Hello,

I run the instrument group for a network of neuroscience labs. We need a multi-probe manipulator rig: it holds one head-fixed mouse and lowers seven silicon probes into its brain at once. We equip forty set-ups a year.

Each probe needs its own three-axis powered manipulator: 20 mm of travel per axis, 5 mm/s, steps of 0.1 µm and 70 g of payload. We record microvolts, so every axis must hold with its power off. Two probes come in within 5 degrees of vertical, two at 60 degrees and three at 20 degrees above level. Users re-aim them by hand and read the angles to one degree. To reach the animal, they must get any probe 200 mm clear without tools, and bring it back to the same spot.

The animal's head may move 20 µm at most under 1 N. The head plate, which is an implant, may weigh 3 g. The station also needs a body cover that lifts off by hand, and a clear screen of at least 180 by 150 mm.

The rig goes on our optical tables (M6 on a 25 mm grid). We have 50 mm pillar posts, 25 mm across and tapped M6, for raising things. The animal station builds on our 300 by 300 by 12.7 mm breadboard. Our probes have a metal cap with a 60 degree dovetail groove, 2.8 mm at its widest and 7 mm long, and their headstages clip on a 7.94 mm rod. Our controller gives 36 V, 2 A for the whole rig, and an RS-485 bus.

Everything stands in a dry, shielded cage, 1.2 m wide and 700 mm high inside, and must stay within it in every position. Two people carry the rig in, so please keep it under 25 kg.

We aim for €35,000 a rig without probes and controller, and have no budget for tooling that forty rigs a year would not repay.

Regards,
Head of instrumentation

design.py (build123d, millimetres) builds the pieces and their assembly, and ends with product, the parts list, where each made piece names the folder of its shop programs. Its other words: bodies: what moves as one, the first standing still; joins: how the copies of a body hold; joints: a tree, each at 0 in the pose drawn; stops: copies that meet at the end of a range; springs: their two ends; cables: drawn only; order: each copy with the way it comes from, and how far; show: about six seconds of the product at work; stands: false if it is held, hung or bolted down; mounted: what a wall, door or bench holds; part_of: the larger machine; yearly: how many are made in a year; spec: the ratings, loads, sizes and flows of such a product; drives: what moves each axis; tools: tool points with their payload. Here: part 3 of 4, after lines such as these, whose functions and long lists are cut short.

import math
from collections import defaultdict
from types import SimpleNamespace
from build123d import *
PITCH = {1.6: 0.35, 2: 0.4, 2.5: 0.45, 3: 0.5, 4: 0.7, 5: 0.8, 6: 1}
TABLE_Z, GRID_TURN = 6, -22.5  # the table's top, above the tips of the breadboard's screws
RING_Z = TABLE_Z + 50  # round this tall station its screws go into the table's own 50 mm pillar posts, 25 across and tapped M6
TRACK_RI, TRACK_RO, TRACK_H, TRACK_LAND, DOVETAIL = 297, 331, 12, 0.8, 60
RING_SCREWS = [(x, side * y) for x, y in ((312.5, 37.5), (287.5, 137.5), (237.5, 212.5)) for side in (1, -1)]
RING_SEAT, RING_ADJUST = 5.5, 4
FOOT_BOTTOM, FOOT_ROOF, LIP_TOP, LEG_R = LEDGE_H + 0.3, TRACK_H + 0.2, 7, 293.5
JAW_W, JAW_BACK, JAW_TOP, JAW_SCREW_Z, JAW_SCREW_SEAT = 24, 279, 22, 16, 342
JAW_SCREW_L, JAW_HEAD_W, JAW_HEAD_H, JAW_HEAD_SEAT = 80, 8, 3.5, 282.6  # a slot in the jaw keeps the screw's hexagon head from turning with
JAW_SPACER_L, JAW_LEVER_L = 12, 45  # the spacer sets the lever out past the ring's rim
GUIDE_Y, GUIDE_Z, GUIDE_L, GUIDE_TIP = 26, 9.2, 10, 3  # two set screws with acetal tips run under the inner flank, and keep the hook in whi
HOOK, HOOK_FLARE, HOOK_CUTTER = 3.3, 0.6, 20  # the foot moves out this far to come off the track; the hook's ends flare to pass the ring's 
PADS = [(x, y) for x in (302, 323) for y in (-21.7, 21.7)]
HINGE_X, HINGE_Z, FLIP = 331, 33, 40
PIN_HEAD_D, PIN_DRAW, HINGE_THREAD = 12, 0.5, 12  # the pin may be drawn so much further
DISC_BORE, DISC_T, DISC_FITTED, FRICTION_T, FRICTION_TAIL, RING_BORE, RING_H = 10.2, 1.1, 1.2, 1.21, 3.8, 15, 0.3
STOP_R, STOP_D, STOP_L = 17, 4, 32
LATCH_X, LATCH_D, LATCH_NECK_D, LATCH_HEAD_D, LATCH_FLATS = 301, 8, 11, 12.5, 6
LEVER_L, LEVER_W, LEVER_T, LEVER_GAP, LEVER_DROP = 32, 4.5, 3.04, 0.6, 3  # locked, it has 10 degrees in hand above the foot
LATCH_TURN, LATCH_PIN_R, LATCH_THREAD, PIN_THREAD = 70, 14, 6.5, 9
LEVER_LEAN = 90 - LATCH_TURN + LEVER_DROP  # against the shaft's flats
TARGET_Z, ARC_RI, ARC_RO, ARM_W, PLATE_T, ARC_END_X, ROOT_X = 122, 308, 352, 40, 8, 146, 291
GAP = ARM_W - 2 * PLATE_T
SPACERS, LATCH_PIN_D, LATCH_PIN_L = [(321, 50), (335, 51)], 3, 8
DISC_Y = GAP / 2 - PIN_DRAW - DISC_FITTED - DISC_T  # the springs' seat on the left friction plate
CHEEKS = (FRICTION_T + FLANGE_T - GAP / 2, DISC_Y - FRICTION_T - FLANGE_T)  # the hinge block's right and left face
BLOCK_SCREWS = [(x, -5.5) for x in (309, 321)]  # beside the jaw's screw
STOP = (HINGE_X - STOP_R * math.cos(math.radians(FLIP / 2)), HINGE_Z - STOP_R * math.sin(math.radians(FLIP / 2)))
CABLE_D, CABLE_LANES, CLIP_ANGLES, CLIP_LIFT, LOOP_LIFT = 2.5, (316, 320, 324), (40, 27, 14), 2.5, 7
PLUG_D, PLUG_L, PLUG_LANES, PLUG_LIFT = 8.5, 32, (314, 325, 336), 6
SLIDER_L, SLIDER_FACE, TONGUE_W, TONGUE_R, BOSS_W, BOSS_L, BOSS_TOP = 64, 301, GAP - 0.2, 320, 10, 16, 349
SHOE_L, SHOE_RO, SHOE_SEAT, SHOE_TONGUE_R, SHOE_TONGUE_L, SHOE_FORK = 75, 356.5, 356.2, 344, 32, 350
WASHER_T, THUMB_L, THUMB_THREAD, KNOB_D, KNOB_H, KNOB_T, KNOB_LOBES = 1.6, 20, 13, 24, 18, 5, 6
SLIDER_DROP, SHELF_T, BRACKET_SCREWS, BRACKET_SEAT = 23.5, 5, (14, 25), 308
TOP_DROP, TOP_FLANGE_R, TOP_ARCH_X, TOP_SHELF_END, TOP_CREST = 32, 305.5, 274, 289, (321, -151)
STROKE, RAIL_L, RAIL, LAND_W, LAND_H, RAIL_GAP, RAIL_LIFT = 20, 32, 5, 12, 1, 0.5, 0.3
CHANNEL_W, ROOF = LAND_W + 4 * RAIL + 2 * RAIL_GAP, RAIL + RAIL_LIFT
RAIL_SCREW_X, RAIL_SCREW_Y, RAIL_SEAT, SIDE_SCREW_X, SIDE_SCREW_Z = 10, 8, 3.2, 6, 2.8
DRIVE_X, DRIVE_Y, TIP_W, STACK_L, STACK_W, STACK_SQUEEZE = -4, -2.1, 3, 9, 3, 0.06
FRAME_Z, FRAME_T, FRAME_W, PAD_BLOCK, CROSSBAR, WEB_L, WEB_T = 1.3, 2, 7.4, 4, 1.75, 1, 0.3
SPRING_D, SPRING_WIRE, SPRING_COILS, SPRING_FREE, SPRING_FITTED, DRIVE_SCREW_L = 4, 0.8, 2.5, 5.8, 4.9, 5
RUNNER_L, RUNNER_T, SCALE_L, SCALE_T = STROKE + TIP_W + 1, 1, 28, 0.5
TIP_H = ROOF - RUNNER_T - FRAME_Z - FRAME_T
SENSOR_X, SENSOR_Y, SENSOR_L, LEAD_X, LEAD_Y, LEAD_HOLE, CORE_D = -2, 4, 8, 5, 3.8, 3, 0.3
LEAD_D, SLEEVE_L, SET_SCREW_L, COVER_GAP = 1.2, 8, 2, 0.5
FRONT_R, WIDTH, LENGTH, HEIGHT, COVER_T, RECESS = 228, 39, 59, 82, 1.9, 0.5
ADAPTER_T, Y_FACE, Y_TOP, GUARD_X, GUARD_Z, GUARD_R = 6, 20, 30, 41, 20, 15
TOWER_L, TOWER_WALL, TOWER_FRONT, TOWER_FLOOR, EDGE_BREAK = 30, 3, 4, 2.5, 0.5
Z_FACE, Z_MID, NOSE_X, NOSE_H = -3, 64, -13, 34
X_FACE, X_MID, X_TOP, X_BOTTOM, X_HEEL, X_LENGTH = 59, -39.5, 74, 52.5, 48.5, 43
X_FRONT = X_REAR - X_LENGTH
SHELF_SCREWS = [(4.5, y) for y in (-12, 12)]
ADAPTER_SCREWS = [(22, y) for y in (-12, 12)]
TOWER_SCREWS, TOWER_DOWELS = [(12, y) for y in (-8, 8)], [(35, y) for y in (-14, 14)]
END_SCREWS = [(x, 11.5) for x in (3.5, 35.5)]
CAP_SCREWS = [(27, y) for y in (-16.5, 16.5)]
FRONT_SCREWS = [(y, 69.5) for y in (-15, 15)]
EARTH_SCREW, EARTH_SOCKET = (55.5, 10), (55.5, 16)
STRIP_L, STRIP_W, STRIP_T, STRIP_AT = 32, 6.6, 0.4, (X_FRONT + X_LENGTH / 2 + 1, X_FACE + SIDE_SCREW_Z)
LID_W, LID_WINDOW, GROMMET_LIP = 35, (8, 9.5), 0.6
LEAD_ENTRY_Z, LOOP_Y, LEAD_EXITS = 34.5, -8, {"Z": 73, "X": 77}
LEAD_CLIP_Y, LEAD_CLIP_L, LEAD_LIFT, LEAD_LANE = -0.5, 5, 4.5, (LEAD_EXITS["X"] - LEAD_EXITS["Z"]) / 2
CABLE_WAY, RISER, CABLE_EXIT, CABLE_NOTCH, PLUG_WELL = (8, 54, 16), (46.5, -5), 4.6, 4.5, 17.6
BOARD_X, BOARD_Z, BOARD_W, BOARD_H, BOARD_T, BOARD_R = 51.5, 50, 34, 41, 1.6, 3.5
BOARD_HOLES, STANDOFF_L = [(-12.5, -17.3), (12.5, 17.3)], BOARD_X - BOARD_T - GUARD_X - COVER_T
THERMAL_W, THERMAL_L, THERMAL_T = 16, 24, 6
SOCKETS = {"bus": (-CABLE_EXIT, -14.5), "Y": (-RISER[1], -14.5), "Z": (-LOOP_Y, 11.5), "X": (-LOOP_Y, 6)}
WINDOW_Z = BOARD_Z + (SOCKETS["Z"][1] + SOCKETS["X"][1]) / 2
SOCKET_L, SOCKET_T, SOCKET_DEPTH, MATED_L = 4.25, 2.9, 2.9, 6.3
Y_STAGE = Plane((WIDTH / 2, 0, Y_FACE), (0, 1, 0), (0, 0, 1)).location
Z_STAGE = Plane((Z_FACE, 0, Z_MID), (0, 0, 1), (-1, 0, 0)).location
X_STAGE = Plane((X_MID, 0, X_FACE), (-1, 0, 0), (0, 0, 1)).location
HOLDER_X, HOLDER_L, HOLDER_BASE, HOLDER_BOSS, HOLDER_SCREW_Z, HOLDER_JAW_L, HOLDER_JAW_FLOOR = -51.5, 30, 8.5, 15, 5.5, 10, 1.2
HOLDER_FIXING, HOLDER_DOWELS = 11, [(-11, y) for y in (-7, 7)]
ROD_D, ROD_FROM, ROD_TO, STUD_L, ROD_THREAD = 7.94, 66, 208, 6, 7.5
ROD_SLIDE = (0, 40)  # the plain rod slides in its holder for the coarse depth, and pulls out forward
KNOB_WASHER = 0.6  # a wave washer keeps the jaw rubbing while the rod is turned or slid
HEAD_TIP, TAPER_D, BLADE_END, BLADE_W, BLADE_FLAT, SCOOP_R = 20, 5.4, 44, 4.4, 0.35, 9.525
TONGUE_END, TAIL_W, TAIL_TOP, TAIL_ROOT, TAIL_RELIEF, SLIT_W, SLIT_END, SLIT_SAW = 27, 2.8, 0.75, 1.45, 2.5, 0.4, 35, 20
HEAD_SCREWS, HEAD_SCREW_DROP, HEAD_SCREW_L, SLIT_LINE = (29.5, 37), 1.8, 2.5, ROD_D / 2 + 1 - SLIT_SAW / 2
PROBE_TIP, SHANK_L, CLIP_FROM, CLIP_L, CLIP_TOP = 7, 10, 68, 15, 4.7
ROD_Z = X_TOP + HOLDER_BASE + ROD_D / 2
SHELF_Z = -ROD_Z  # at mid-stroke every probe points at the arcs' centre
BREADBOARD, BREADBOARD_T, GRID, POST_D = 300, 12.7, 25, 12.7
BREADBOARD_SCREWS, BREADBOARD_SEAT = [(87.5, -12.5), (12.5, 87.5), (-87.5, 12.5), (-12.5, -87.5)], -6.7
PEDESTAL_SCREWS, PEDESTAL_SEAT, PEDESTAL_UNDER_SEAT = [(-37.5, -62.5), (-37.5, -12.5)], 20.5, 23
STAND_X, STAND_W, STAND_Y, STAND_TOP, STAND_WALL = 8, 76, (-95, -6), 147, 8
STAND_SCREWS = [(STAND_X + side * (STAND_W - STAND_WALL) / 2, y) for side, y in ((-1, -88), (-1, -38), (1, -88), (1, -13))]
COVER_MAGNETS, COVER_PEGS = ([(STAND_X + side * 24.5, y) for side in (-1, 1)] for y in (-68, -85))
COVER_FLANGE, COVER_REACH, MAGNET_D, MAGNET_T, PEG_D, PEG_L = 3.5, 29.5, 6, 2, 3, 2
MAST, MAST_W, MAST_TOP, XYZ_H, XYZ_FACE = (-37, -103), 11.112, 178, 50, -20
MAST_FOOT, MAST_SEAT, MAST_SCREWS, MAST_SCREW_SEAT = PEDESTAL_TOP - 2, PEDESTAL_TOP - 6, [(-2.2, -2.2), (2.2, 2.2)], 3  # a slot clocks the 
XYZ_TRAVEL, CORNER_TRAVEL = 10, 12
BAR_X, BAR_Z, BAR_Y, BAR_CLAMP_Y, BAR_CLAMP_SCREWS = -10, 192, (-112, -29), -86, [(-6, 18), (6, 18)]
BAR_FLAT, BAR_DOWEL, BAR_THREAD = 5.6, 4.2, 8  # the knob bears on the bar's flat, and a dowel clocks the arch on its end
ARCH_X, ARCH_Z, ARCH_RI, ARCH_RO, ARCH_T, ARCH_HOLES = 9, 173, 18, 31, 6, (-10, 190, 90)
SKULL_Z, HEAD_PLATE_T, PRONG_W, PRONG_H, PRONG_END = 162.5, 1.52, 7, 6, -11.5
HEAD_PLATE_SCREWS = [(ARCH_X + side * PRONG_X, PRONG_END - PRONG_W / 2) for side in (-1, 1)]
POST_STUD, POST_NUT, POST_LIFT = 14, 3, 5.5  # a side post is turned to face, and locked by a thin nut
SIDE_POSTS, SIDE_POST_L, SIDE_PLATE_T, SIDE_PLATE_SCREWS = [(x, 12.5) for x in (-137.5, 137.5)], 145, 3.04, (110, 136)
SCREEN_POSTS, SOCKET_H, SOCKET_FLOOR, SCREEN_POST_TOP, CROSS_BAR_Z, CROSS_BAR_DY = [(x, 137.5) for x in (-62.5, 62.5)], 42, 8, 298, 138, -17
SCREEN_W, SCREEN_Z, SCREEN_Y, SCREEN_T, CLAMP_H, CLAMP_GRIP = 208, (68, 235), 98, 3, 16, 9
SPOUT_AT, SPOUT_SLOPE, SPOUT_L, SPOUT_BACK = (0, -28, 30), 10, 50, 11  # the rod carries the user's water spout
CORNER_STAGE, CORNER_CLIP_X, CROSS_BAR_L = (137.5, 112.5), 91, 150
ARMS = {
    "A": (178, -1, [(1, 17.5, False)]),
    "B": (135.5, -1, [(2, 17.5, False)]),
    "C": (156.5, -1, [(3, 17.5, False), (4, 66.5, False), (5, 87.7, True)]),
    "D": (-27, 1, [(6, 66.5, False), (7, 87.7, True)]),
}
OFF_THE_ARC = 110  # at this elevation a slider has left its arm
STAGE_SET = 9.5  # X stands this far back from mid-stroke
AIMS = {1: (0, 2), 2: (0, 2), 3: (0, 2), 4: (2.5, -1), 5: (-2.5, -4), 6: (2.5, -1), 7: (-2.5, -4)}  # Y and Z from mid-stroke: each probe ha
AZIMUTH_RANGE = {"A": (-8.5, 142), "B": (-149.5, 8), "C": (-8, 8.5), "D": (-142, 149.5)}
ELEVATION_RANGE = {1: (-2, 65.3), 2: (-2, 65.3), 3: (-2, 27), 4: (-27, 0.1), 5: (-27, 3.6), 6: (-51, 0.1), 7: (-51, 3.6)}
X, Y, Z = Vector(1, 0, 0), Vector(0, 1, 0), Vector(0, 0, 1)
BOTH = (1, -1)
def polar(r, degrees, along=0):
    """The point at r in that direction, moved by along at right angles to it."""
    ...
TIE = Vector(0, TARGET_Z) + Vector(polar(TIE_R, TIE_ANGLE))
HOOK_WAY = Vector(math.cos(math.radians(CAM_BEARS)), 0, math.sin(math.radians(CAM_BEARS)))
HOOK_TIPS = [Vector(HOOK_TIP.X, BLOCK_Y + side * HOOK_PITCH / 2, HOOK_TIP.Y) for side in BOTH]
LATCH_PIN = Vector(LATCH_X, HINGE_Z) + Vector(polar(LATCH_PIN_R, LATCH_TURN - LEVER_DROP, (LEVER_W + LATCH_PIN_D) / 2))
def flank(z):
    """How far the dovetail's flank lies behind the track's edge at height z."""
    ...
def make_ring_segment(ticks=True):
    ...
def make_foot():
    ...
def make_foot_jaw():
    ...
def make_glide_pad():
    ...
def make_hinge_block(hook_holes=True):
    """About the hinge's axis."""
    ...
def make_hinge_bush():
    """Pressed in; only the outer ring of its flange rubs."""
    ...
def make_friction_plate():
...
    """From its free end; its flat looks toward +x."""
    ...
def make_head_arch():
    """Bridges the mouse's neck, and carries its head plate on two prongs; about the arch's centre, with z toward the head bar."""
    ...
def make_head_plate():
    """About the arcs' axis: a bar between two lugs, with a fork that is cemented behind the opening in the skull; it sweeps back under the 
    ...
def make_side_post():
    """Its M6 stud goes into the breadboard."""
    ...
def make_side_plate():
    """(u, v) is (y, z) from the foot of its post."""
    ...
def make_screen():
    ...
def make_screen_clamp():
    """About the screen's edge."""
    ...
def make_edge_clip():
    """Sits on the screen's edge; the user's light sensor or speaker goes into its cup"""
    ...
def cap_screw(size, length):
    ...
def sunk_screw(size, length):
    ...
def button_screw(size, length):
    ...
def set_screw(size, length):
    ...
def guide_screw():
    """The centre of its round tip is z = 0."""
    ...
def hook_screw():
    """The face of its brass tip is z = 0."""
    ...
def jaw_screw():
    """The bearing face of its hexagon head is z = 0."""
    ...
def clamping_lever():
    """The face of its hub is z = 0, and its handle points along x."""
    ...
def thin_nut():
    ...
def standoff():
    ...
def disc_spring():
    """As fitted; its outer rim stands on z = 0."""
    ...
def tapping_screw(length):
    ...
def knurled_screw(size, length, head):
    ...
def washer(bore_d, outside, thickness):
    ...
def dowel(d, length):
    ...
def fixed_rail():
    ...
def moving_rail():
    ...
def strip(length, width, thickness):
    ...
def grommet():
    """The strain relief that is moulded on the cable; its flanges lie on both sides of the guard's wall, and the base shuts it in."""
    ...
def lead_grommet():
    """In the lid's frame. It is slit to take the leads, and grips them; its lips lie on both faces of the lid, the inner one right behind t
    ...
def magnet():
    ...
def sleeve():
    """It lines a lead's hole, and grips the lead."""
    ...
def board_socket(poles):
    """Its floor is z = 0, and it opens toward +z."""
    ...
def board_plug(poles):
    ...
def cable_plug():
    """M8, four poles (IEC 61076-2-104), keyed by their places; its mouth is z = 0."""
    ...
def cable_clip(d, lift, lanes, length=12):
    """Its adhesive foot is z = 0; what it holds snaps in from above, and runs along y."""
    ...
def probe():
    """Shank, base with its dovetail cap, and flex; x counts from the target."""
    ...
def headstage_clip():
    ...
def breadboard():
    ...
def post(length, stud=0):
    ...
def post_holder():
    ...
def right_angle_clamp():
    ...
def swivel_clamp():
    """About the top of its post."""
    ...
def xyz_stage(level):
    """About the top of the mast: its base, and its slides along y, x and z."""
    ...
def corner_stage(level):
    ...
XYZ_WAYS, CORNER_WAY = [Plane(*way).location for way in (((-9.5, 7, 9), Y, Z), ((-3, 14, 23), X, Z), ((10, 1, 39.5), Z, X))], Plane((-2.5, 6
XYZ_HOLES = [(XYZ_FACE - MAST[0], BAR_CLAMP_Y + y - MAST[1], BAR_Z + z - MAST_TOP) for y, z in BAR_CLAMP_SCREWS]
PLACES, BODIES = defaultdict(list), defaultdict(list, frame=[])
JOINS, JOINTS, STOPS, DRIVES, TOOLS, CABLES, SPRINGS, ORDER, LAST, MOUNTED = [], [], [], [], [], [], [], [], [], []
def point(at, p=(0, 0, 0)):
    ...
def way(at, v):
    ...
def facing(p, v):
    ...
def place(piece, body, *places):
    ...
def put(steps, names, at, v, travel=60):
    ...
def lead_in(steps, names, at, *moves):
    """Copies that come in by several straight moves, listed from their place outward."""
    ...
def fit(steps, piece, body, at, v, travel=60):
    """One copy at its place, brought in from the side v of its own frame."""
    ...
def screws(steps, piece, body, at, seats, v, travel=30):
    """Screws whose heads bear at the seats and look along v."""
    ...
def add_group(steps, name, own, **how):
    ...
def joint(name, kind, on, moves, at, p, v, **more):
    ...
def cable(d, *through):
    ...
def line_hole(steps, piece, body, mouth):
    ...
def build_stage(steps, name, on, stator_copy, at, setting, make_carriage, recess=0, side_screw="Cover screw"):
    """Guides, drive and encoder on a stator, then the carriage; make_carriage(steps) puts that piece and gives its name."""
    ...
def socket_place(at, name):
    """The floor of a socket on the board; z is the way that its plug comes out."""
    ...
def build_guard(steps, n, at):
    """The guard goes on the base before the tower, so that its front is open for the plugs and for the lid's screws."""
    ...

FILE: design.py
def build_manipulator(n, at, arm_open):
    """The steps that build manipulator n, whose adapter lies at at."""
    steps, base, y, z, x, rod, (y_set, z_set) = [], f"slider {n}", f"Y{n}", f"Z{n}", f"X{n}", f"probe {n}", AIMS[n]
    on_y = at * Pos(0, y_set, 0)
    on_z = on_y * Pos(0, 0, z_set)
    on_x = on_z * Pos(STAGE_SET, 0, 0)

    upper = []
    tower = fit(upper, "Tower", y, on_y, Z)
    line_hole(upper, tower, y, on_y * facing((Z_FACE, -LEAD_Y, LEAD_ENTRY_Z), -X))
    for exit_z in LEAD_EXITS.values():
        line_hole(upper, tower, y, on_y * facing((TOWER_L, LOOP_Y, exit_z), X))
    JOINS.append([fit(upper, "Lead clip", y, on_y * Plane((TOWER_L, LEAD_CLIP_Y, LEAD_EXITS["Z"] + LEAD_LANE), Z, X).location, Z, 30), tower, "glue"])
    nose = build_stage(upper, z, y, tower, on_y * Z_STAGE, z_set, lambda own: fit(own, "Nose", z, on_z, Z), RECESS, "Nose screw")
    x_carriage = build_stage(upper, x, z, nose, on_z * X_STAGE, -STAGE_SET, lambda own: fit(own, "X carriage", x, on_x, Z), RECESS)
    fit(upper, "Front plate", x, on_x * Plane((X_FRONT, 0, 0), -Y, -X).location, Z)
    screws(upper, "Cover screw", x, on_x, [(X_FRONT - COVER_T, u, v) for u, v in FRONT_SCREWS], -X)
    for side in BOTH:
        JOINS.append([fit(upper, "Cover strip", x, on_x * Plane((STRIP_AT[0], side * (WIDTH / 2 - RECESS), STRIP_AT[1]), X, side * Y).location, Z), x_carriage, "glue"])

    base_copy = fit(steps, "Base", base, at, Z)
    line_hole(steps, base_copy, base, at * Pos(*RISER, GUARD_Z))
    screws(steps, "Earth screw", base, at, [(EARTH_SCREW[0], -WIDTH / 2, EARTH_SCREW[1])], -Y)
    build_stage(steps, y, base, base_copy, at * Y_STAGE, y_set, lambda own: fit(own, "Y carriage", y, on_y, Z))
    for side in BOTH:
        fit(steps, "End plate", base, at * Plane((WIDTH / 2, side * (WIDTH / 2 - COVER_T), 0), (-side, 0, 0), side * Y).location, Z)
        screws(steps, "Cover screw", base, at, [(u, side * WIDTH / 2, v) for u, v in END_SCREWS], side * Y)
    build_guard(steps, n, at)
    screws(steps, "Tower dowel", y, on_y, [(u, v, Y_TOP - 3) for u, v in TOWER_DOWELS], Z)  # a push fit; the tower shuts them in
    add_group(steps, f"tower {n}", upper, path=[[round(length * c, 4) for c in way(at, v)] for length, v in ((4, Z), (70, -X))])
    screws(steps, "Tower screw", y, on_y, [(u, v, Y_TOP + TOWER_FLOOR) for u, v in TOWER_SCREWS], Z, 70)
    fit(steps, "Tower cap", y, on_y * Pos(0, 0, HEIGHT - COVER_T), Z)
    screws(steps, "Cover screw", y, on_y, [(u, v, HEIGHT) for u, v in CAP_SCREWS], Z)
    fit(steps, "Adapter", base, at, -Z)
    screws(steps, "Adapter screw", base, at, [(u, v, 0) for u, v in ADAPTER_SCREWS], -Z)

    holder = on_x * Pos(HOLDER_X, 0, X_TOP)
    screws(steps, "Holder dowel", x, holder, [(u, v, -3) for u, v in HOLDER_DOWELS], Z)  # a push fit; the holder shuts them in
    fit(steps, "Rod holder", x, holder, Z)
    screws(steps, "Holder fixing screw", x, holder, [(HOLDER_FIXING, 0, HOLDER_BASE)], Z)

    own, axis = [], on_z * Pos(-FRONT_R, 0, ROD_Z)
    rod_copy = fit(own, "Probe rod", rod, axis * Pos(ROD_FROM, 0, 0) * Rot(0, 90, 0), Z)
    head = fit(own, "Probe head", rod, axis * Pos(ROD_FROM, 0, 0) * Rot(0, 90, 0), -Z)
    screws(own, "Head screw", rod, axis, [(v, HEAD_SCREW_L - SLIT_W / 2 - 0.02, -HEAD_SCREW_DROP) for v in HEAD_SCREWS], Y)
    clip = fit(own, "Headstage clip", rod, axis * Pos(CLIP_FROM, 0, 0), X, 160)
    headstage = fit(own, "Headstage", rod, axis * Pos(CLIP_FROM + CLIP_L / 2, 0, CLIP_TOP), X, 160)
    add_group(steps, rod, own, **{"from": way(at, Z), "travel": 40})
    jaw = lead_in(steps, place("Holder jaw", x, holder), holder, -2.3 * Y, 40 * Z)[0]  # down behind the rod, then up to it
    screws(steps, "Knob washer", x, holder, [(0, HOLDER_BOSS, HOLDER_SCREW_Z)], Y)
    screws(steps, "Holder knob", x, holder, [(0, HOLDER_BOSS + KNOB_WASHER, HOLDER_SCREW_Z)], Y, 40)
    clear = arm_open | ({y: math.copysign(7, y_set)} if y_set else {})  # a rod that shares its arm steps aside before it slides past the other's tip
    joint(f"spin {n}", "turn-slide", x, rod, axis, (ROD_TO - 24, 0, 0), -X, range={"slide": list(ROD_SLIDE), "turn": [-180, 180]}, comes_out=True, after=clear, holds_by=[jaw, rod_copy])
    # The fragile probes go on last of all, each with its arm open; they slide off again for cleaning once the head's screws are slack
    shank_copy = place("Probe", f"cap {n}", axis)
    LAST.append({"put": shank_copy, "path": [[(HEAD_TIP - TONGUE_END - 0.2) * c for c in way(axis, X)], [1.5 * c for c in way(axis, Z)], [*polar(70, GRID_TURN + 90), 0]]})
    JOINS.extend([[clip, rod_copy, "clamp"], [clip, headstage, "clamp"]])
    joint(f"cap {n}", "slide", rod, f"cap {n}", axis, (HEAD_TIP + 2, 0, -TAIL_TOP), -X, range=[0, CLIP_FROM - HEAD_TIP], comes_out=True, after=clear, holds_by=[head, *shank_copy])
    STOPS.append({"joint": f"cap {n}", "at": 0, "between": [head, *shank_copy]})
    TOOLS.append({"on": head, "at": point(axis, (PROBE_TIP, 0, 0)), "payload_kg": 0.07})

    y_lead, low, plug_x = WIDTH / 2 - LEAD_Y, ADAPTER_T + 2.4, BOARD_X - BOARD_T - MATED_L
    cable(LEAD_D, (base, at, (y_lead, LEAD_X, Y_FACE + LAND_H), -Z), (base, at, (y_lead, LEAD_X, Y_FACE + LAND_H - SLEEVE_L), -Z), (base, at, (y_lead + 4.5, LEAD_X, low), X),
          (base, at, (RISER[0] - 3 * LEAD_D, RISER[1], low), X), (base, at, (*RISER, GUARD_Z - SLEEVE_L), Z), (base, at, (*RISER, GUARD_Z + 1), Z), (base, socket_place(at, "Y"), (0, 0, MATED_L), -Z))

    def to_guard(name, lane):
        """Out of the tower's back, through its clip, round the rolling loop, and through the lid's clip and grommet to the plug."""
        high, below, plug_z = LEAD_EXITS[name], WINDOW_Z + lane, BOARD_Z + SOCKETS[name][1]
        near, far, turn_y = (LEAD_CLIP_Y + along for along in (-LEAD_CLIP_L / 2, LEAD_CLIP_L / 2, LEAD_CLIP_L / 2 + STROKE / 4))
        behind, before = TOWER_L + LEAD_LIFT, GUARD_X - LEAD_LIFT
        return [(y, on_y, (TOWER_L - SLEEVE_L, LOOP_Y, high), X), (y, on_y, (TOWER_L, LOOP_Y, high), X), (y, on_y, (behind, near, high), Y), (y, on_y, (behind, far, high), Y),
                (y, on_y, (behind, turn_y - y_set / 2, high), Y), (base, at, (before, turn_y + y_set / 2, below), -Y), (base, at, (before, far, below), -Y), (base, at, (before, near, below), -Y),
                (base, at, (GUARD_X - GROMMET_LIP, LOOP_Y, plug_z), X), (base, at, (plug_x, LOOP_Y, plug_z), X)]

    cable(LEAD_D, *[(y, on_y, (Z_FACE - LAND_H + depth, LEAD_Y, Z_MID + LEAD_X), X) for depth in (0, SLEEVE_L)], *to_guard("Z", LEAD_LANE))
    # The X lead hangs under the nose for the Z stroke, and rises inside the tower
    rise = Z_FACE + SLEEVE_L + 5
    cable(LEAD_D, *[(z, on_z, (X_MID - LEAD_X, -LEAD_Y, X_FACE + LAND_H - depth), -Z) for depth in (0, SLEEVE_L)], (y, on_y, (-26, -LEAD_Y, LEAD_ENTRY_Z - 3.5), X),
          *[(y, on_y, (Z_FACE + depth, -LEAD_Y, LEAD_ENTRY_Z), X) for depth in (0, SLEEVE_L)], (y, on_y, (rise, -LEAD_Y, LEAD_ENTRY_Z + 5), Z),
          (y, on_y, (rise, -LEAD_Y, LEAD_EXITS["X"] - 7), Z), *to_guard("X", -LEAD_LANE))
    return steps


def build_slider(steps, arm, lane, n, elevation, on_top):
    """Manipulator n with its slider, run into the arm from the top, and its cable down the arm's side to its plug."""
    body, centre, side, drop = f"slider {n}", arm.centre, arm.side, TOP_DROP if on_top else SLIDER_DROP
    frame = centre * Rot(0, -elevation, 0)
    at, knob = frame * Pos(FRONT_R, 0, SHELF_Z), frame * Rot(0, drop, 0)
    own = build_manipulator(n, at, arm.opened)
    fit(own, "Top slider" if on_top else "Bracket", body, frame, -Z)
    screws(own, "Shelf screw", body, at, [(x, y, -SHELF_T) for x, y in SHELF_SCREWS], -Z)
    if not on_top:
        fit(own, "Slider", body, knob, X)
        screws(own, "Bracket screw", body, knob, [(BRACKET_SEAT, 0, b) for b in BRACKET_SCREWS], X)
    run = {"at": point(centre), "axis": way(centre, -Y), "angle": OFF_THE_ARC - elevation}
    add_group(steps, f"manipulator {n}", own, **{"turn": run, "from": way(centre, Y), "travel": 100})
    shoe = fit(steps, "Shoe", body, knob, X)
    screws(steps, "Thumb washer", body, knob, [(SHOE_SEAT, 0, 0)], X)
    screws(steps, "Thumb screw", body, knob, [(SHOE_SEAT + WASHER_T, 0, 0)], X, 40)
    # The thumb screw is loosened for each move; it stands tight in its slider, and has no joint of its own
    first = arm.opened | ({f"elevation {n - 1}": ELEVATION_RANGE[n - 1][0]} if on_top else {})
    joint(f"elevation {n}", "hinge", arm.body, body, centre, (0, 0, 0), -Y, range=list(ELEVATION_RANGE[n]), after=first, holds_by=[shoe, arm.plate])

    clip = fit(steps, "Plug clip", arm.body, arm.beside(0) * Pos(PLUG_LANES[lane], 0, 0), Z, 30)
    plug = fit(steps, "Cable plug", arm.body, centre * Pos(PLUG_LANES[lane], side * (ARM_W / 2 + PLUG_LIFT), -PLUG_L / 2), Z, 30)
    JOINS.extend([[clip, arm.cable_plate, "glue"], [clip, plug, "clamp"]])
    # The highest clip lies at the middle of the slider's range; the free 260 mm or more above it reach both ends, and otherwise hang beside the arm
    exit_z, r, anchor = GUARD_Z + CABLE_NOTCH / 2, CABLE_LANES[lane], CLIP_ANGLES[0]
    on_arc = lambda radius, degrees, lift, v=-Z: (arm.body, centre * Rot(0, -degrees, 0), (radius, side * (ARM_W / 2 + lift), 0), v)
    through = [(body, socket_place(at, "bus"), (0, 0, MATED_L), Z), (body, at, (LENGTH - 3, CABLE_EXIT, exit_z), X), (body, at, (LENGTH + 1, CABLE_EXIT, exit_z), X),
               (body, at, (LENGTH + 8.5, CABLE_EXIT + side * 8, exit_z), side * Y), (body, at, (LENGTH + 8.5, side * (ARM_W / 2 - 1), exit_z), side * Y)]
    if on_top:
        through += [on_arc(r - 12, elevation - 16, 1.5 * LOOP_LIFT), on_arc(r - 6, anchor + 16, 1.5 * LOOP_LIFT), on_arc(r + 5, anchor + 14, LOOP_LIFT, X),
                    on_arc(r + 16, anchor + 16, LOOP_LIFT, Z), on_arc(r + 8, anchor + 17.5, 2 * CLIP_LIFT, -X), on_arc(r, anchor + 16, CLIP_LIFT)]
    elif elevation > anchor:
        through += [on_arc(r - 8, elevation - 16, 1.5 * LOOP_LIFT), on_arc(r - 6, anchor - 12, 1.5 * LOOP_LIFT), on_arc(r + 5, anchor - 14, LOOP_LIFT, X),
                    on_arc(r + 16, anchor - 12, LOOP_LIFT, Z), on_arc(r + 16, anchor + 6, LOOP_LIFT, Z), on_arc(r + 8, anchor + 7.5, LOOP_LIFT, -X), on_arc(r, anchor + 6, LOOP_LIFT)]
    else:
        through += [on_arc(r - 2, elevation - 6, 2 * LOOP_LIFT, (0.5, 0, 1)), on_arc(r + 16, anchor - 16, LOOP_LIFT, Z), on_arc(r + 16, anchor + 2, LOOP_LIFT, Z), on_arc(r + 8, anchor + 3.5, LOOP_LIFT, -X)]
    through += [on_arc(r, a + end, CLIP_LIFT) for a in CLIP_ANGLES for end in (1.5, -1.5)]
    cable(CABLE_D, *through, (arm.body, centre, (PLUG_LANES[lane], side * (ARM_W / 2 + PLUG_LIFT), PLUG_L / 2), -Z))


def opened(letters):
    return {f"{name} {letter}": end for letter in letters for name, end in (("latch", LATCH_TURN), ("flip", FLIP))}

def build_arm(letter, azimuth, cable_side, manipulators, segments):
    steps, foot, body, latch = [], f"foot {letter}", f"arm {letter}", f"latch {letter}"
    at = Pos(0, 0, RING_Z) * Rot(0, 0, azimuth)
    centre, hinge, catch = at * Pos(0, 0, TARGET_Z), at * Pos(HINGE_X, 0, HINGE_Z), at * Plane((LATCH_X, 0, HINGE_Z), X, Y).location * Rot(0, 0, LATCH_TURN - 90)
    tailed = lambda y: hinge * Plane((0, y, 0), (STOP[0] - HINGE_X, 0, STOP[1] - HINGE_Z), Y).location

    foot_copy = fit(steps, "Foot", foot, at, Z)
    pads = put(steps, place("Glide pad", foot, *[at * Pos(x, y, TRACK_H) for x, y in PADS]), at, -Z, 20)
    block = fit(steps, "Hinge block", foot, hinge, Z)
    screws(steps, "Block screw", foot, at, [(x, y, FOOT_ROOF) for x, y in BLOCK_SCREWS], -Z)
    hook_screws = screws(steps, "Hook screw", foot, hinge, HOOK_TIPS, HOOK_WAY)  # set again, with the arm open, when the lever nears the foot
    bushes = [fit(steps, "Hinge bush", foot, hinge * facing((0, y, 0), v), -Z) for y, v in zip(CHEEKS, (Y, -Y))]
    fit(steps, "Friction plate", body, tailed(-GAP / 2), -Z)
    right = fit(steps, "Right arc plate", body, at, -Y)
    screws(steps, "Arm pin", body, at, [(x, 0, z) for x, z in SPACERS], Y, 60)
    stop = fit(steps, "Stop dowel", body, at * facing((STOP[0], -STOP_L / 2, STOP[1]), Y), Z)
    rubbing = fit(steps, "Friction plate", body, tailed(DISC_Y - FRICTION_T), Z)
    for y in (DISC_Y, DISC_Y + DISC_T):
        fit(steps, "Disc spring", body, hinge * facing((0, y, 0), Y), Z)
    own = []
    left = fit(own, "Left arc plate", body, at, Y)
    latch_pin = fit(own, "Latch pin", body, at * facing((LATCH_PIN.X, (ARM_W - LATCH_PIN_L) / 2, LATCH_PIN.Y), Y), Z)
    add_group(steps, f"left plate {letter}", own, **{"from": way(at, Y), "travel": 60})
    fit(steps, "Hinge pin", body, hinge * facing((0, GAP / 2 - PIN_DRAW, 0), Y), Z)
    for side in BOTH:
        screws(steps, "Spacer screw", body, at, [(x, side * ARM_W / 2, z) for x, z in SPACERS], side * Y)
    screws(steps, "Hinge screw", body, hinge, [(0, -ARM_W / 2, 0)], -Y)  # with a locking patch; 160 degrees past snug
    shaft = fit(steps, "Latch shaft", latch, catch, -Z)
    spring = fit(steps, "Wave washer", body, catch * Pos(0, 0, ARM_W / 2), Z)
    lever = fit(steps, "Latch lever", latch, catch * Pos(0, 0, ARM_W / 2 + LEVER_GAP) * Rot(0, 0, LEVER_LEAN), Z)
    screws(steps, "Lever screw", latch, catch, [(0, 0, ARM_W / 2 + LEVER_GAP + LEVER_T)], Z)  # set with threadlocker; the flats carry the torque
    JOINS.extend([*([pad, foot_copy, "press"] for pad in pads), *([bush, block, "press"] for bush in bushes), [stop, right, "press"], [latch_pin, left, "press"]])

    beside = lambda degrees: centre * Rot(0, -degrees, 0) * Plane((0, cable_side * ARM_W / 2, 0), X, cable_side * Y).location
    arm = SimpleNamespace(body=body, plate=right, centre=centre, side=cable_side, cable_plate=left if cable_side > 0 else right, beside=beside, opened=opened(letter))
    for lane, manipulator in enumerate(manipulators):
        build_slider(steps, arm, lane, *manipulator)
    put(steps, place("Arm tie", body, at * facing((TIE.X, 0, TIE.Y), Y)), at, Z)
    for side in BOTH:
        screws(steps, "Tie screw", body, at, [(TIE.X, side * ARM_W / 2, TIE.Y)], side * Y)
    clips = put(steps, place("Cable clip", body, *[beside(a) for a in CLIP_ANGLES]), at, cable_side * Y, 30)
    JOINS.extend([clip, arm.cable_plate, "glue"] for clip in clips)

    add_group(ORDER, body, steps, path=[[round(HOOK * c, 4) for c in way(at, X)], [0, 0, 500]])
    jaw = fit(ORDER, "Foot jaw", foot, at, -X, 30)
    fit(ORDER, "Jaw screw", foot, at * Plane((JAW_HEAD_SEAT, 0, JAW_SCREW_Z), Z, -X).location, Z, 90)
    screws(ORDER, "Jaw spacer", foot, at, [(JAW_SCREW_SEAT, 0, JAW_SCREW_Z)], X)
    fit(ORDER, "Jaw lever", foot, at * Plane((JAW_SCREW_SEAT + JAW_SPACER_L, 0, JAW_SCREW_Z), -Z, X).location, Z, 40)
    tip_r = TRACK_RI + flank(GUIDE_Z) - GUIDE_TIP / 2 / math.sin(math.radians(DOVETAIL))
    screws(ORDER, "Guide screw", foot, at, [(math.sqrt(tip_r**2 - GUIDE_Y**2), side * GUIDE_Y, GUIDE_Z) for side in BOTH], -X)
    track = segments[round((azimuth - GRID_TURN) / 90) % 4]
    # The jaw's lever is loosened for each move, and has no joint of its own
    joint(f"azimuth {letter}", "hinge", "frame", foot, at, (0, 0, TRACK_H), Z, range=list(AZIMUTH_RANGE[letter]), after=arm.opened, holds_by=[jaw, track])
    joint(f"flip {letter}", "hinge", foot, body, hinge, (0, 0, 0), Y, range=[0, FLIP], after={latch: LATCH_TURN}, holds_by=[rubbing, bushes[1]])
    joint(latch, "hinge", body, latch, catch, (0, 0, 0), -Z, range=[0, LATCH_TURN], holds_by=[spring, lever])
    for name, end, pair in ((f"flip {letter}", 0, [right, foot_copy]), (f"flip {letter}", FLIP, [stop, block]), (latch, 0, [shaft, hook_screws[0]]), (latch, LATCH_TURN, [lever, latch_pin])):
        STOPS.append({"joint": name, "at": end, "between": pair})


def build_ring():
    quarters = [Pos(0, 0, RING_Z) * Rot(0, 0, GRID_TURN + 90 * k) for k in range(4)]
    segments = [fit(ORDER, "Ring segment", "frame", at, Z) for at in quarters]
    for at in quarters:
        screws(ORDER, "Ring screw", "frame", at, [(x, y, RING_SEAT) for x, y in RING_SCREWS], Z)
    MOUNTED.extend(segments)
    return segments


def hand_stage(steps, at, pieces, names, ways, travel):
    """A bought stage, whose lead screws hold its slides; it is set while the arms are open."""
    bodies = ["frame", *names]
    parts = put(steps, [place(piece, body, at)[0] for piece, body in zip(pieces, bodies)], at, Z)
    for k, name in enumerate(names):
        joint(name, "slide", bodies[k], name, at * ways[k], (0, 0, 1.5), X, range=[-travel / 2, travel / 2], after=opened(ARMS), holds_by=parts[k : k + 2])
        STOPS.extend({"joint": name, "at": end * travel / 2, "between": parts[k : k + 2]} for end in BOTH)


def build_station():
    at, steps, on = Pos(0, 0, TABLE_Z + BREADBOARD_T) * Rot(0, 0, GRID_TURN), ORDER, "frame"
    MOUNTED.append(fit(steps, "Breadboard", on, at, Z))
    screws(steps, "Breadboard screw", on, at, [(x, y, BREADBOARD_SEAT) for x, y in BREADBOARD_SCREWS], Z)

    own = []
    fit(own, "Pedestal", on, at, Z)
    stand = fit(own, "Stand", on, at, Z)
    below = screws(own, "Magnet", on, at, [(x, y, STAND_TOP - MAGNET_T) for x, y in COVER_MAGNETS], Z)
    screws(own, "Stand screw", on, at, [(x, y, PEDESTAL_UNDER_SEAT) for x, y in STAND_SCREWS], -Z)
    fit(own, "Mast", on, at * Pos(*MAST, MAST_FOOT), Z)
    screws(own, "Station screw", on, at, [(*MAST, MAST_SEAT)], -Z)
    fit(steps, "Pedestal sole", on, at, Z)
    add_group(steps, "pedestal", own, **{"from": [0, 0, 1], "travel": 60})
    screws(steps, "Pedestal screw", on, at, [(x, y, PEDESTAL_SEAT) for x, y in PEDESTAL_SCREWS], Z, 200)

    clamp = at * Pos(BAR_X, BAR_CLAMP_Y, BAR_Z)
    hand_stage(steps, at * Pos(*MAST, MAST_TOP), ["Head stage", "Head stage saddle", "Head stage column", "Head stage lift"], ["head y", "head x", "head z"], XYZ_WAYS, XYZ_TRAVEL)
    screws(steps, "Mast screw", on, at * Pos(*MAST, MAST_TOP), [(x, y, MAST_SCREW_SEAT) for x, y in MAST_SCREWS], Z, 70)
    fit(steps, "Bar clamp", "head z", clamp, X)
    screws(steps, "Bar clamp screw", "head z", clamp, [(BAR_X - XYZ_FACE - 5, y, z) for y, z in BAR_CLAMP_SCREWS], X)
    fit(steps, "Head bar", "head z", at * Plane((BAR_X, BAR_Y[0], BAR_Z), Z, Y).location, -Z, 100)
    screws(steps, "Bar knob", "head z", clamp, [(0, 0, BAR_FLAT + 25)], Z)
    screws(steps, "Arch dowel", "head z", at, [(BAR_X, BAR_Y[1] - 3, BAR_Z + BAR_DOWEL)], Y)
    fit(steps, "Head arch", "head z", at * Plane((ARCH_X, BAR_Y[1] + ARCH_T, ARCH_Z), X, -Y).location, -Z)
    screws(steps, "Station screw", "head z", at, [(BAR_X, BAR_Y[1] + ARCH_T, BAR_Z)], Y)
    fit(steps, "Head plate", "head z", at * Pos(0, 0, SKULL_Z), Z)
    screws(steps, "Head plate screw", "head z", at, [(x, y, SKULL_Z + HEAD_PLATE_T) for x, y in HEAD_PLATE_SCREWS], Z)

    # The cover goes on by hand, over the fixed mouse: in under the head bar, down, and forward under the arch onto its pegs
    own = []
    cover = fit(own, "Body cover", on, at * Pos(STAND_X, 0, STAND_TOP), Z)
    above = put(own, place("Magnet", on, *[at * Pos(x, y, STAND_TOP) for x, y in COVER_MAGNETS]), at, -Z, 20)
    add_group(steps, "cover", own, path=[[round(length * c, 4) for c in way(at, v)] for length, v in ((PEG_L + 1, Z), (16, -Y), (10, Z), (110, -Y))])
    JOINS.extend(join for a, b in zip(above, below) for join in ([a, cover, "glue"], [b, stand, "glue"], [a, b, "magnet"]))

    left, right = [at * Pos(x, y, POST_LIFT) for x, y in SIDE_POSTS]
    screws(steps, "Post nut", on, at, [(x, y, 0) for x, y in SIDE_POSTS], Z)
    posts = put(steps, place("Side post", on, left, right), at, Z)
    fit(steps, "Side plate", on, right * Plane((POST_D / 2, 0, 0), Y, X).location, Z)
    screws(steps, "Side plate screw", on, right, [(POST_D / 2 + SIDE_PLATE_T, 0, z) for z in SIDE_PLATE_SCREWS], X)
    swivel = fit(steps, "Swivel clamp", on, left * Pos(0, 0, SIDE_POST_L), Z)
    spout = fit(steps, "Spout rod", on, left * Pos(0, 0, SIDE_POST_L) * Pos(*SPOUT_AT) * Rot(0, 90 + SPOUT_SLOPE, 0) * Pos(0, 0, -SPOUT_BACK), -Z, 100)
    # Each bought holder and clamp grips by its own screw, which is drawn as part of it
    JOINS.extend([[swivel, posts[0], "clamp"], [spout, swivel, "clamp"]])
    hand_stage(steps, at * Pos(*CORNER_STAGE, 0), ["Corner stage", "Corner stage slide"], ["corner slide"], [CORNER_WAY], CORNER_TRAVEL)

    feet = [at * Pos(x, y, 0) for x, y in SCREEN_POSTS]
    lower = [at * Pos(x, SCREEN_Y, SCREEN_Z[0]) for x, _ in SCREEN_POSTS]
    upper = [at * Pos(x, SCREEN_Y, SCREEN_Z[1]) * Rot(0, 180, 0) for x, _ in SCREEN_POSTS]
    corner, middle = at * Pos(CORNER_CLIP_X, SCREEN_Y, SCREEN_Z[0]), at * Pos(0, SCREEN_Y, SCREEN_Z[1]) * Rot(0, 180, 0)
    holders = put(steps, place("Post holder", on, *feet), at, Z)
    posts = put(steps, place("Screen post", on, *[foot * Pos(0, 0, SOCKET_FLOOR) for foot in feet]), at, Z)
    put(steps, place("Screen clamp", on, *lower), at, Z, 300)
    crossings = put(steps, place("Right-angle clamp", on, *[foot * Pos(0, 0, CROSS_BAR_Z) for foot in feet]), at, Z, 200)
    bar = fit(steps, "Cross bar", on, at * facing((-CROSS_BAR_L / 2, SCREEN_POSTS[0][1] + CROSS_BAR_DY, CROSS_BAR_Z), X), Z, 170)
    fit(steps, "Screen", on, at * Plane((0, SCREEN_Y + SCREEN_T, 0), X, -Y).location, Y)
    put(steps, place("Screen clamp", on, *upper), at, Z, 100)
    fit(steps, "Sensor clip", on, corner, -Z, 20)
    fit(steps, "Speaker clip", on, middle, -Z, 20)
    for grip in (*lower, *upper, corner, middle):
        screws(steps, "Screen knob", on, grip, [(0, -8, CLAMP_GRIP / 2)], -Y, 20)
    for grip in (*lower, *upper):
        screws(steps, "Screen knob", on, grip, [(0, SCREEN_POSTS[0][1] - SCREEN_Y + POST_D / 2 + 8, 0)], Y, 20)
    JOINS.extend([a, b, "clamp"] for post_copy, holder, crossing in zip(posts, holders, crossings) for a, b in ((holder, post_copy), (crossing, post_copy), (crossing, bar)))


def build_rig():
    build_station()
    segments = build_ring()
    for letter, pose in ARMS.items():
        build_arm(letter, *pose, segments)
    ORDER.extend(LAST[n - 1] for n in (1, 3, 2, 4, 7, 5, 6))


def copies(piece, shape):
    return [at * shape for at in PLACES[piece]]


build_rig()

if __name__ == "__main__":
    assembly = Compound(children=[
        *copies("Ring segment", make_ring_segment()),  # Ring segment
        *copies("Foot", make_foot()),  # Foot
        *copies("Foot jaw", make_foot_jaw()),  # Foot jaw
        *copies("Hinge block", make_hinge_block()),  # Hinge block
        *copies("Left arc plate", make_left_arc_plate()),  # Left arc plate
        *copies("Right arc plate", make_right_arc_plate()),  # Right arc plate
        *copies("Bracket", make_bracket()),  # Bracket
        *copies("Shoe", make_shoe()),  # Shoe
        *copies("Adapter", make_adapter()),  # Adapter
        *copies("Base", make_base()),  # Base
        *copies("Y carriage", make_y_carriage()),  # Y carriage
        *copies("Tower", make_tower()),  # Tower
        *copies("Nose", make_nose()),  # Nose
        *copies("X carriage", make_x_carriage()),  # X carriage
        *copies("Guard", make_guard()),  # Guard
        *copies("Slider", make_slider()),  # Slider
        *copies("Top slider", make_top_slider()),  # Top slider
        *copies("End plate", make_end_plate()),  # End plate
        *copies("Tower cap", make_tower_cap()),  # Tower cap
        *copies("Front plate", make_front_plate()),  # Front plate
        *copies("Guard lid", make_guard_lid()),  # Guard lid
        *copies("Glide pad", make_glide_pad()),  # Glide pad
        *copies("Hinge bush", make_hinge_bush()),  # Hinge bush
        *copies("Friction plate", make_friction_plate()),  # Friction plate
        *copies("Hinge pin", make_hinge_pin()),  # Hinge pin
        *copies("Arm pin", make_arm_pin()),  # Arm pin
        *copies("Arm tie", make_arm_tie()),  # Arm tie
        *copies("Latch shaft", make_latch_shaft()),  # Latch shaft
        *copies("Latch lever", make_latch_lever()),  # Latch lever
        *copies("Thumb screw", make_thumb_screw()),  # Thumb screw
        *copies("Drive frame", make_drive_frame()),  # Drive frame
        *copies("Drive spring", make_drive_spring()),  # Drive spring
        *copies("Cover strip", make_cover_strip()),  # Cover strip
        *copies("Driver board", make_driver_board()),  # Driver board
        *copies("Rod holder", make_rod_holder()),  # Rod holder
        *copies("Holder jaw", make_holder_jaw()),  # Holder jaw
        *copies("Probe rod", make_probe_rod()),  # Probe rod
        *copies("Probe head", make_probe_head()),  # Probe head
        *copies("Pedestal sole", make_pedestal_sole()),  # Pedestal sole
        *copies("Pedestal", make_pedestal()),  # Pedestal
        *copies("Mast", make_mast()),  # Mast
        *copies("Bar clamp", make_bar_clamp()),  # Bar clamp
        *copies("Head bar", make_head_bar()),  # Head bar
        *copies("Head arch", make_head_arch()),  # Head arch
        *copies("Head plate", make_head_plate()),  # Head plate
        *copies("Screen clamp", make_screen_clamp()),  # Screen clamp
        *copies("Side post", make_side_post()),  # Side post
        *copies("Side plate", make_side_plate()),  # Side plate
        *copies("Stand", make_stand()),  # Stand
        *copies("Body cover", make_body_cover()),  # Body cover
        *copies("Screen", make_screen()),  # Screen
        *copies("Sensor clip", make_edge_clip()),  # Sensor clip
        *copies("Speaker clip", make_edge_clip()),  # Speaker clip
        *copies("Fixed rail", fixed_rail()),  # Fixed rail
        *copies("Moving rail", moving_rail()),  # Moving rail
        *copies("Piezo stack", strip(STACK_L, STACK_W, FRAME_T)),  # Piezo stack
        *copies("Runner", strip(RUNNER_L, 4, RUNNER_T)),  # Runner
        *copies("Read head", strip(SENSOR_L, 4, 2.8)),  # Read head
        *copies("Encoder scale", strip(SCALE_L, 3, SCALE_T)),  # Encoder scale
        *copies("Friction pad", strip(TIP_W, TIP_W, TIP_H)),  # Friction pad
        *copies("Thermal pad", strip(THERMAL_W, THERMAL_L, THERMAL_T)),  # Thermal pad
        *copies("Grommet", grommet()),  # Grommet
        *copies("Lead sleeve", sleeve()),  # Lead sleeve
        *copies("Lead grommet", lead_grommet()),  # Lead grommet
        *copies("Lead clip", cable_clip(LEAD_D, LEAD_LIFT, [-LEAD_LANE, LEAD_LANE], LEAD_CLIP_L)),  # Lead clip
        *copies("Bus socket", board_socket(4)),  # Bus socket
        *copies("Bus plug", board_plug(4)),  # Bus plug
        *copies("Stage socket", board_socket(6)),  # Stage socket
        *copies("Stage plug", board_plug(6)),  # Stage plug
        *copies("Cable plug", cable_plug()),  # Cable plug
        *copies("Plug clip", cable_clip(PLUG_D, PLUG_LIFT, [0])),  # Plug clip
        *copies("Cable clip", cable_clip(CABLE_D, CLIP_LIFT, CABLE_LANES)),  # Cable clip
        *copies("Probe", probe()),  # Probe
        *copies("Headstage clip", headstage_clip()),  # Headstage clip
        *copies("Headstage", strip(14, 8, 0.8)),  # Headstage
        *copies("Breadboard", breadboard()),  # Breadboard
        *copies("Head stage", xyz_stage(0)),  # Head stage
        *copies("Head stage saddle", xyz_stage(1)),  # Head stage saddle
        *copies("Head stage column", xyz_stage(2)),  # Head stage column
        *copies("Head stage lift", xyz_stage(3)),  # Head stage lift
        *copies("Corner stage", corner_stage(0)),  # Corner stage
        *copies("Corner stage slide", corner_stage(1)),  # Corner stage slide
        *copies("Screen post", post(SCREEN_POST_TOP - SOCKET_FLOOR, stud=6)),  # Screen post
        *copies("Cross bar", post(CROSS_BAR_L)),  # Cross bar
        *copies("Spout rod", dowel(8, SPOUT_L)),  # Spout rod
        *copies("Post holder", post_holder()),  # Post holder
        *copies("Right-angle clamp", right_angle_clamp()),  # Right-angle clamp
        *copies("Swivel clamp", swivel_clamp()),  # Swivel clamp
        *copies("Holder knob", knurled_screw(3, 25, 9)),  # Holder knob
        *copies("Bar knob", knurled_screw(3, 25, 14)),  # Bar knob
        *copies("Screen knob", knurled_screw(4, 8, 12)),  # Screen knob
        *copies("Ring screw", cap_screw(6, 12)),  # Ring screw
        *copies("Pedestal screw", cap_screw(6, 30)),  # Pedestal screw
        *copies("Jaw screw", jaw_screw()),  # Jaw screw
        *copies("Bracket screw", cap_screw(4, 12)),  # Bracket screw
        *copies("Station screw", cap_screw(4, 12)),  # Station screw
        *copies("Bar clamp screw", cap_screw(3, 20)),  # Bar clamp screw
        *copies("Tower screw", cap_screw(2.5, 6)),  # Tower screw
        *copies("Guard screw", cap_screw(2.5, 8)),  # Guard screw
        *copies("Mast screw", cap_screw(2.5, 8)),  # Mast screw
        *copies("Breadboard screw", cap_screw(6, 12)),  # Breadboard screw
        *copies("Standoff", standoff()),  # Standoff
        *copies("Rail screw", cap_screw(1.6, 6)),  # Rail screw
        *copies("Frame screw", cap_screw(1.6, 5)),  # Frame screw
        *copies("Tie screw", sunk_screw(5, 16)),  # Tie screw
        *copies("Nose screw", sunk_screw(2, 6)),  # Nose screw
        *copies("Hinge screw", sunk_screw(5, 16)),  # Hinge screw
        *copies("Spacer screw", sunk_screw(5, 12)),  # Spacer screw
        *copies("Block screw", sunk_screw(4, 16)),  # Block screw
        *copies("Adapter screw", sunk_screw(3, 10)),  # Adapter screw
        *copies("Holder fixing screw", sunk_screw(2.5, 12)),  # Holder fixing screw
        *copies("Cover screw", sunk_screw(2, 6)),  # Cover screw
        *copies("Lever screw", button_screw(4, 6)),  # Lever screw
        *copies("Side plate screw", button_screw(4, 12)),  # Side plate screw
        *copies("Shelf screw", button_screw(3, 10)),  # Shelf screw
        *copies("Head plate screw", button_screw(3, 8)),  # Head plate screw
        *copies("Earth screw", button_screw(2.5, 3)),  # Earth screw
        *copies("Preload screw", set_screw(2, SET_SCREW_L)),  # Preload screw
        *copies("Drive screw", set_screw(5, DRIVE_SCREW_L)),  # Drive screw
        *copies("Head screw", set_screw(1.6, HEAD_SCREW_L)),  # Head screw
        *copies("Guide screw", guide_screw()),  # Guide screw
        *copies("Hook screw", hook_screw()),  # Hook screw
        *copies("Jaw spacer", washer(5.3, 8, JAW_SPACER_L)),  # Jaw spacer
        *copies("Jaw lever", clamping_lever()),  # Jaw lever
        *copies("Post nut", thin_nut()),  # Post nut
        *copies("Stand screw", tapping_screw(13)),  # Stand screw
        *copies("Magnet", magnet()),  # Magnet
        *copies("Stop dowel", dowel(STOP_D, STOP_L)),  # Stop dowel
        *copies("Tower dowel", dowel(2, 6)),  # Tower dowel
        *copies("Arch dowel", dowel(2, 6)),  # Arch dowel
        *copies("Latch pin", dowel(LATCH_PIN_D, LATCH_PIN_L)),  # Latch pin
        *copies("Holder dowel", dowel(2, 6)),  # Holder dowel
        *copies("Thumb washer", washer(6.4, 12, WASHER_T)),  # Thumb washer
        *copies("Wave washer", washer(8.4, 16, LEVER_GAP)),  # Wave washer
        *copies("Knob washer", washer(3.2, 7, KNOB_WASHER)),  # Knob washer
        *copies("Disc spring", disc_spring()),  # Disc spring
    ])


def thread(male, d, start, end):
    return {"male": male, "d": d, "pitch": PITCH[d], "from": list(start), "to": list(end)}


def boss_thread(drop):
    (x0, z0), (x1, z1) = polar(BOSS_TOP, -drop), polar(BOSS_TOP - THUMB_THREAD, -drop)
    return thread(False, 6, (x0, 0, z0), (x1, 0, z1))


def made(piece, material, finish, **more):
    return {piece: {"folder": piece.lower().replace(" ", "_"), "material": material, "finish": finish, **more}}


def bought(piece, name, finish, material=None, grams=None, **more):
    return {piece: {"bought": name, "finish": finish, **({"material": material, "grams": grams} if grams else {}), **more}}


ALUMINIUM, SHEET, STAINLESS = "aluminium 6061-T6", "aluminium 5052-H32", "stainless steel 303"
BLACK, CLEAR, BRIGHT, DARK = "black anodised", "aluminium", "stainless steel", "blackened steel"
GUIDE = "crossed roller guide set 5 x 10.5 x 32, 20 mm stroke, with end stops"
PIEZO = "piezo stick-slip motor 5 N: multilayer stack 3 x 2 x 9 with ground ceramic ends (0.8 uF, 5.4 um at 36 V, 60 V at most) and alumina runner"
ENCODER = "absolute optical linear encoder 3.3 V, 20 mm, SSI: read head and glass scale"
HEAD_STAGE, CORNER_SLIDE = "miniature three-axis dovetail stage with lead screws, 10 mm", "miniature dovetail stage with lead screw, 12 mm, M6 stud"

product = {
    "name": "Multi-probe ring rig",
    "yearly": 40,
    "pieces": {
        **made("Ring segment", ALUMINIUM, BLACK),  # then laser-marked: each long tick gets its own angle plus FOOT_INDEX, inside the tick
        **made("Foot", ALUMINIUM, BLACK),
        **made("Foot jaw", ALUMINIUM, BLACK),
        **made("Hinge block", ALUMINIUM, BLACK),
        **made("Left arc plate", ALUMINIUM, BLACK),
        **made("Right arc plate", ALUMINIUM, BLACK),  # both plates are then laser-marked each ten degrees, with an inner row for the top sliders
        **made("Bracket", ALUMINIUM, BLACK),
        **made("Shoe", ALUMINIUM, BLACK),
        **made("Adapter", ALUMINIUM, BLACK),
        **made("Base", ALUMINIUM, BLACK),
        **made("Y carriage", ALUMINIUM, BLACK),
        **made("Tower", ALUMINIUM, BLACK),
        **made("Nose", ALUMINIUM, BLACK),
        **made("X carriage", ALUMINIUM, BLACK),
        **made("Guard", ALUMINIUM, BLACK),
        **made("Slider", ALUMINIUM, BLACK, threads=[boss_thread(0)]),
        **made("Top slider", ALUMINIUM, BLACK, threads=[boss_thread(TOP_DROP)]),
        **made("End plate", SHEET, BLACK),
        **made("Tower cap", SHEET, BLACK),
        **made("Front plate", SHEET, BLACK),
        **made("Guard lid", SHEET, BLACK),
        **made("Glide pad", "acetal (POM)", "white plastic"),
        **made("Hinge bush", "phosphor bronze", "bronze"),
        **made("Friction plate", "stainless steel 304", BRIGHT),
        **made("Hinge pin", STAINLESS, BRIGHT),
        **made("Arm pin", STAINLESS, BRIGHT),
        **made("Arm tie", ALUMINIUM, BLACK),
        **made("Latch shaft", STAINLESS, BRIGHT),
        **made("Latch lever", "stainless steel 304", BRIGHT),
        **made("Thumb screw", STAINLESS, BRIGHT, threads=[thread(True, 6, (0, 0, -THUMB_L), (0, 0, -6))]),
        **made("Drive frame", "stainless steel 17-4PH", BRIGHT),  # aged to H900 after milling
        **made("Drive spring", "spring steel", "steel"),
        **made("Cover strip", "PET", "black plastic"),
        **made("Driver board", "FR4", "green"),
        **made("Rod holder", ALUMINIUM, CLEAR),
        **made("Holder jaw", ALUMINIUM, CLEAR),
        **made("Probe rod", STAINLESS, BRIGHT, threads=[thread(False, 4, (0, 0, 0), (0, 0, ROD_THREAD))]),
        **made("Probe head", ALUMINIUM, CLEAR, threads=[thread(True, 4, (0, 0, 1.3), (0, 0, STUD_L))]),
        **made("Pedestal sole", ALUMINIUM, CLEAR),
        **made("Pedestal", ALUMINIUM, CLEAR),
        **made("Mast", STAINLESS, BRIGHT),
        **made("Bar clamp", ALUMINIUM, "grey anodised"),
        **made("Head bar", STAINLESS, BRIGHT),
        **made("Head arch", STAINLESS, BRIGHT),
        **made("Head plate", "titanium grade 2", "titanium"),
        **made("Screen clamp", ALUMINIUM, CLEAR),
        **made("Side post", ALUMINIUM, CLEAR, threads=[thread(True, 6, (0, 0, -POST_STUD), (0, 0, -2))]),
        **made("Side plate", SHEET, "grey anodised"),
        **made("Stand", "PA12", "grey plastic"),
        **made("Body cover", "PA12", "white plastic"),
        **made("Screen", "acrylic", "clear"),
        **made("Sensor clip", ALUMINIUM, BLACK, folder="edge_clip"),
        **made("Speaker clip", ALUMINIUM, CLEAR, folder="edge_clip"),
        **bought("Fixed rail", GUIDE, DARK, "bearing steel", 5.5),
        **bought("Moving rail", GUIDE, DARK, "bearing steel", 6.5, threads=[*[thread(False, 1.6, (x, y, ROOF), (x, y, RAIL_LIFT)) for x, y in LOCK_SCREWS],
                 *[thread(False, 2, (x * SIDE_SCREW_X, CHANNEL_W / 2, SIDE_SCREW_Z), (x * SIDE_SCREW_X, CHANNEL_W / 2 - 4.1, SIDE_SCREW_Z)) for x in BOTH]]),
        **bought("Piezo stack", PIEZO, "green plastic", "ceramic", 0.4),
        **bought("Runner", PIEZO, "white plastic", "ceramic", 0.4),
        **bought("Read head", ENCODER, "black plastic", "plastic", 0.2),
        **bought("Encoder scale", ENCODER, "chrome", "glass", 0.1),
        **bought("Friction pad", "lapped alumina pad 3 x 3 x 1", "white plastic", "ceramic", 0.05),
        **bought("Thermal pad", "soft insulating thermal gap pad 16 x 24 x 6, 6 W/mK, adhesive on one face", "grey rubber", "silicone", 7),
        **bought("Grommet", "strain relief grommet, moulded on the 2.5 mm cable", "black rubber", "rubber", 0.1),
        **bought("Lead sleeve", "silicone grommet sleeve for a 1.2 mm lead and a 3 mm hole, 8 long", "black rubber", "silicone", 0.06),
        **bought("Lead grommet", "split strain relief grommet for two 1.2 mm leads, 8 x 9.5 cut-out in a 2 mm panel", "black rubber", "silicone", 0.3),
        **bought("Lead clip", "self-adhesive cable clip for two 1.2 mm leads", "black plastic", "PA6", 0.2),
        **bought("Bus socket", "JST SH header, 4 poles, 1 A", "white plastic", "PA6", 0.08),
        **bought("Bus plug", "JST SHR-04V-S plug", "white plastic", "PBT", 0.05),
        **bought("Stage socket", "JST SH header, 6 poles, 1 A", "white plastic", "PA6", 0.1),  # side entry for Y, top entry for Z and X
        **bought("Stage plug", "JST SHR-06V-S plug", "white plastic", "PBT", 0.07),
        **bought("Cable plug", "M8 snap-in cable plug, 4 poles, 3 A, moulded on", "black plastic", "PA6", 4),
        **bought("Plug clip", "self-adhesive cable clip for 8.5 mm", "black plastic", "PA6", 0.7),
        **bought("Cable clip", "self-adhesive cable clip for three 2.5 mm cables", "black plastic", "PA6", 0.5),
        **bought("Probe", "silicon probe with flex and metal cap, 10 mm shank", "#e08a1e plastic", "polyimide", 0.4),
        **bought("Headstage clip", "headstage clip for a 7.94 rod", "black plastic", "PA6", 1.2),
        **bought("Headstage", "probe headstage", "#3fa04a plastic", "FR4", 0.6),
        **bought("Breadboard", "optical breadboard 300 x 300 x 12.7, M6 on a 25 mm grid", "#4a4a48 paint", "aluminium", 2950,
                 threads=[thread(False, 6, (x, y, 0), (x, y, -BREADBOARD_T)) for x, y in (*PEDESTAL_SCREWS, *SIDE_POSTS, *SCREEN_POSTS, CORNER_STAGE)]),
        **bought("Head stage", HEAD_STAGE, CLEAR, "aluminium", 30),
        **bought("Head stage saddle", HEAD_STAGE, CLEAR, "aluminium", 45),
        **bought("Head stage column", HEAD_STAGE, CLEAR, "aluminium", 75),
        **bought("Head stage lift", HEAD_STAGE, CLEAR, "aluminium", 20, threads=[thread(False, 3, (x, y, z), (x - 7, y, z)) for x, y, z in XYZ_HOLES]),
        **bought("Corner stage", CORNER_SLIDE, CLEAR, "aluminium", 40, threads=[thread(True, 6, (0, 0, -8), (0, 0, 0))]),
        **bought("Corner stage slide", CORNER_SLIDE, CLEAR, "aluminium", 40),
        **bought("Screen post", "optical post 12.7, ordered 290 long, M4 stud", BRIGHT, "stainless steel", 290),
        **bought("Cross bar", "optical post 12.7 x 150", BRIGHT, "stainless steel", 150),
        **bought("Spout rod", "ground pin 8 x 50", BRIGHT, "stainless steel", 20),
        **bought("Post holder", "post holder 12.7 with clamp screw, M6 stud", "dark grey paint", "aluminium", 50, threads=[thread(True, 6, (0, 0, -8), (0, 0, 0))]),
        **bought("Right-angle clamp", "right-angle post clamp 12.7", "grey paint", "aluminium", 35),
        **bought("Swivel clamp", "swivel post clamp 12.7 to 8", "dark grey paint", "aluminium", 70),
        **bought("Holder knob", "knurled thumb screw M3x25", BRIGHT, "stainless steel", 4.5, threads=[thread(True, 3, (0, 0, -25), (0, 0, 0))]),
        **bought("Bar knob", "knurled thumb screw M3x25, head 14", BRIGHT, "stainless steel", 8, threads=[thread(True, 3, (0, 0, -25), (0, 0, 0))]),
        **bought("Screen knob", "knurled thumb screw M4x8", BRIGHT, "stainless steel", 6, threads=[thread(True, 4, (0, 0, -8), (0, 0, 0))]),
        **bought("Ring screw", "ISO4762 M6x12", DARK, hosted=True),
        **bought("Pedestal screw", "ISO4762 M6x30", BRIGHT),
        **bought("Jaw screw", "hexagon head screw M5x80, threaded to its head", BRIGHT, "stainless steel", 12.5, threads=[thread(True, 5, (0, 0, -JAW_SCREW_L), (0, 0, 0))]),
        **bought("Bracket screw", "ISO4762 M4x12", DARK),
        **bought("Station screw", "ISO4762 M4x12", BRIGHT),
        **bought("Bar clamp screw", "ISO4762 M3x20", BRIGHT),
        **bought("Tower screw", "ISO4762 M2.5x6", DARK),
        **bought("Guard screw", "ISO4762 M2.5x8", DARK),
        **bought("Mast screw", "ISO4762 M2.5x8", BRIGHT),
        **bought("Breadboard screw", "ISO4762 M6x12", BRIGHT, hosted=True),

        **bought("Standoff", "hexagon spacer M2, 7 long, male and female", "brass", "brass", 0.8,
                 threads=[thread(True, 2, (0, 0, -5), (0, 0, 0)), thread(False, 2, (0, 0, STANDOFF_L), (0, 0, 2))]),
        **bought("Rail screw", "ISO4762 M1.6x6", BRIGHT),
        **bought("Frame screw", "ISO4762 M1.6x5", BRIGHT),
        **bought("Tie screw", "ISO10642 M5x16", DARK),
        **bought("Nose screw", "ISO10642 M2x6", BRIGHT),
        **bought("Hinge screw", "ISO10642 M5x16", BRIGHT),
        **bought("Spacer screw", "ISO10642 M5x12", DARK),
        **bought("Block screw", "ISO10642 M4x16", DARK),
        **bought("Adapter screw", "ISO10642 M3x10", DARK),
        **bought("Holder fixing screw", "ISO10642 M2.5x12", BRIGHT),
        **bought("Cover screw", "ISO10642 M2x6", DARK),
        **bought("Lever screw", "ISO7380 M4x6", BRIGHT),
        **bought("Side plate screw", "ISO7380 M4x12", BRIGHT),
        **bought("Shelf screw", "ISO7380 M3x10", DARK),
        **bought("Head plate screw", "ISO7380 M3x8", BRIGHT),
        **bought("Earth screw", "ISO7380 M2.5x3", BRIGHT),
        **bought("Preload screw", "ISO4026 M2x2", DARK),
        **bought("Drive screw", "ISO4026 M5x5", DARK),
        **bought("Head screw", "ISO4026 M1.6x2.5", BRIGHT),
        **bought("Guide screw", "set screw M4x10 with a round acetal tip and a locking patch", BRIGHT, "stainless steel", 0.9, threads=[thread(True, 4, (0, 0, 1), (0, 0, 1 + GUIDE_L))]),
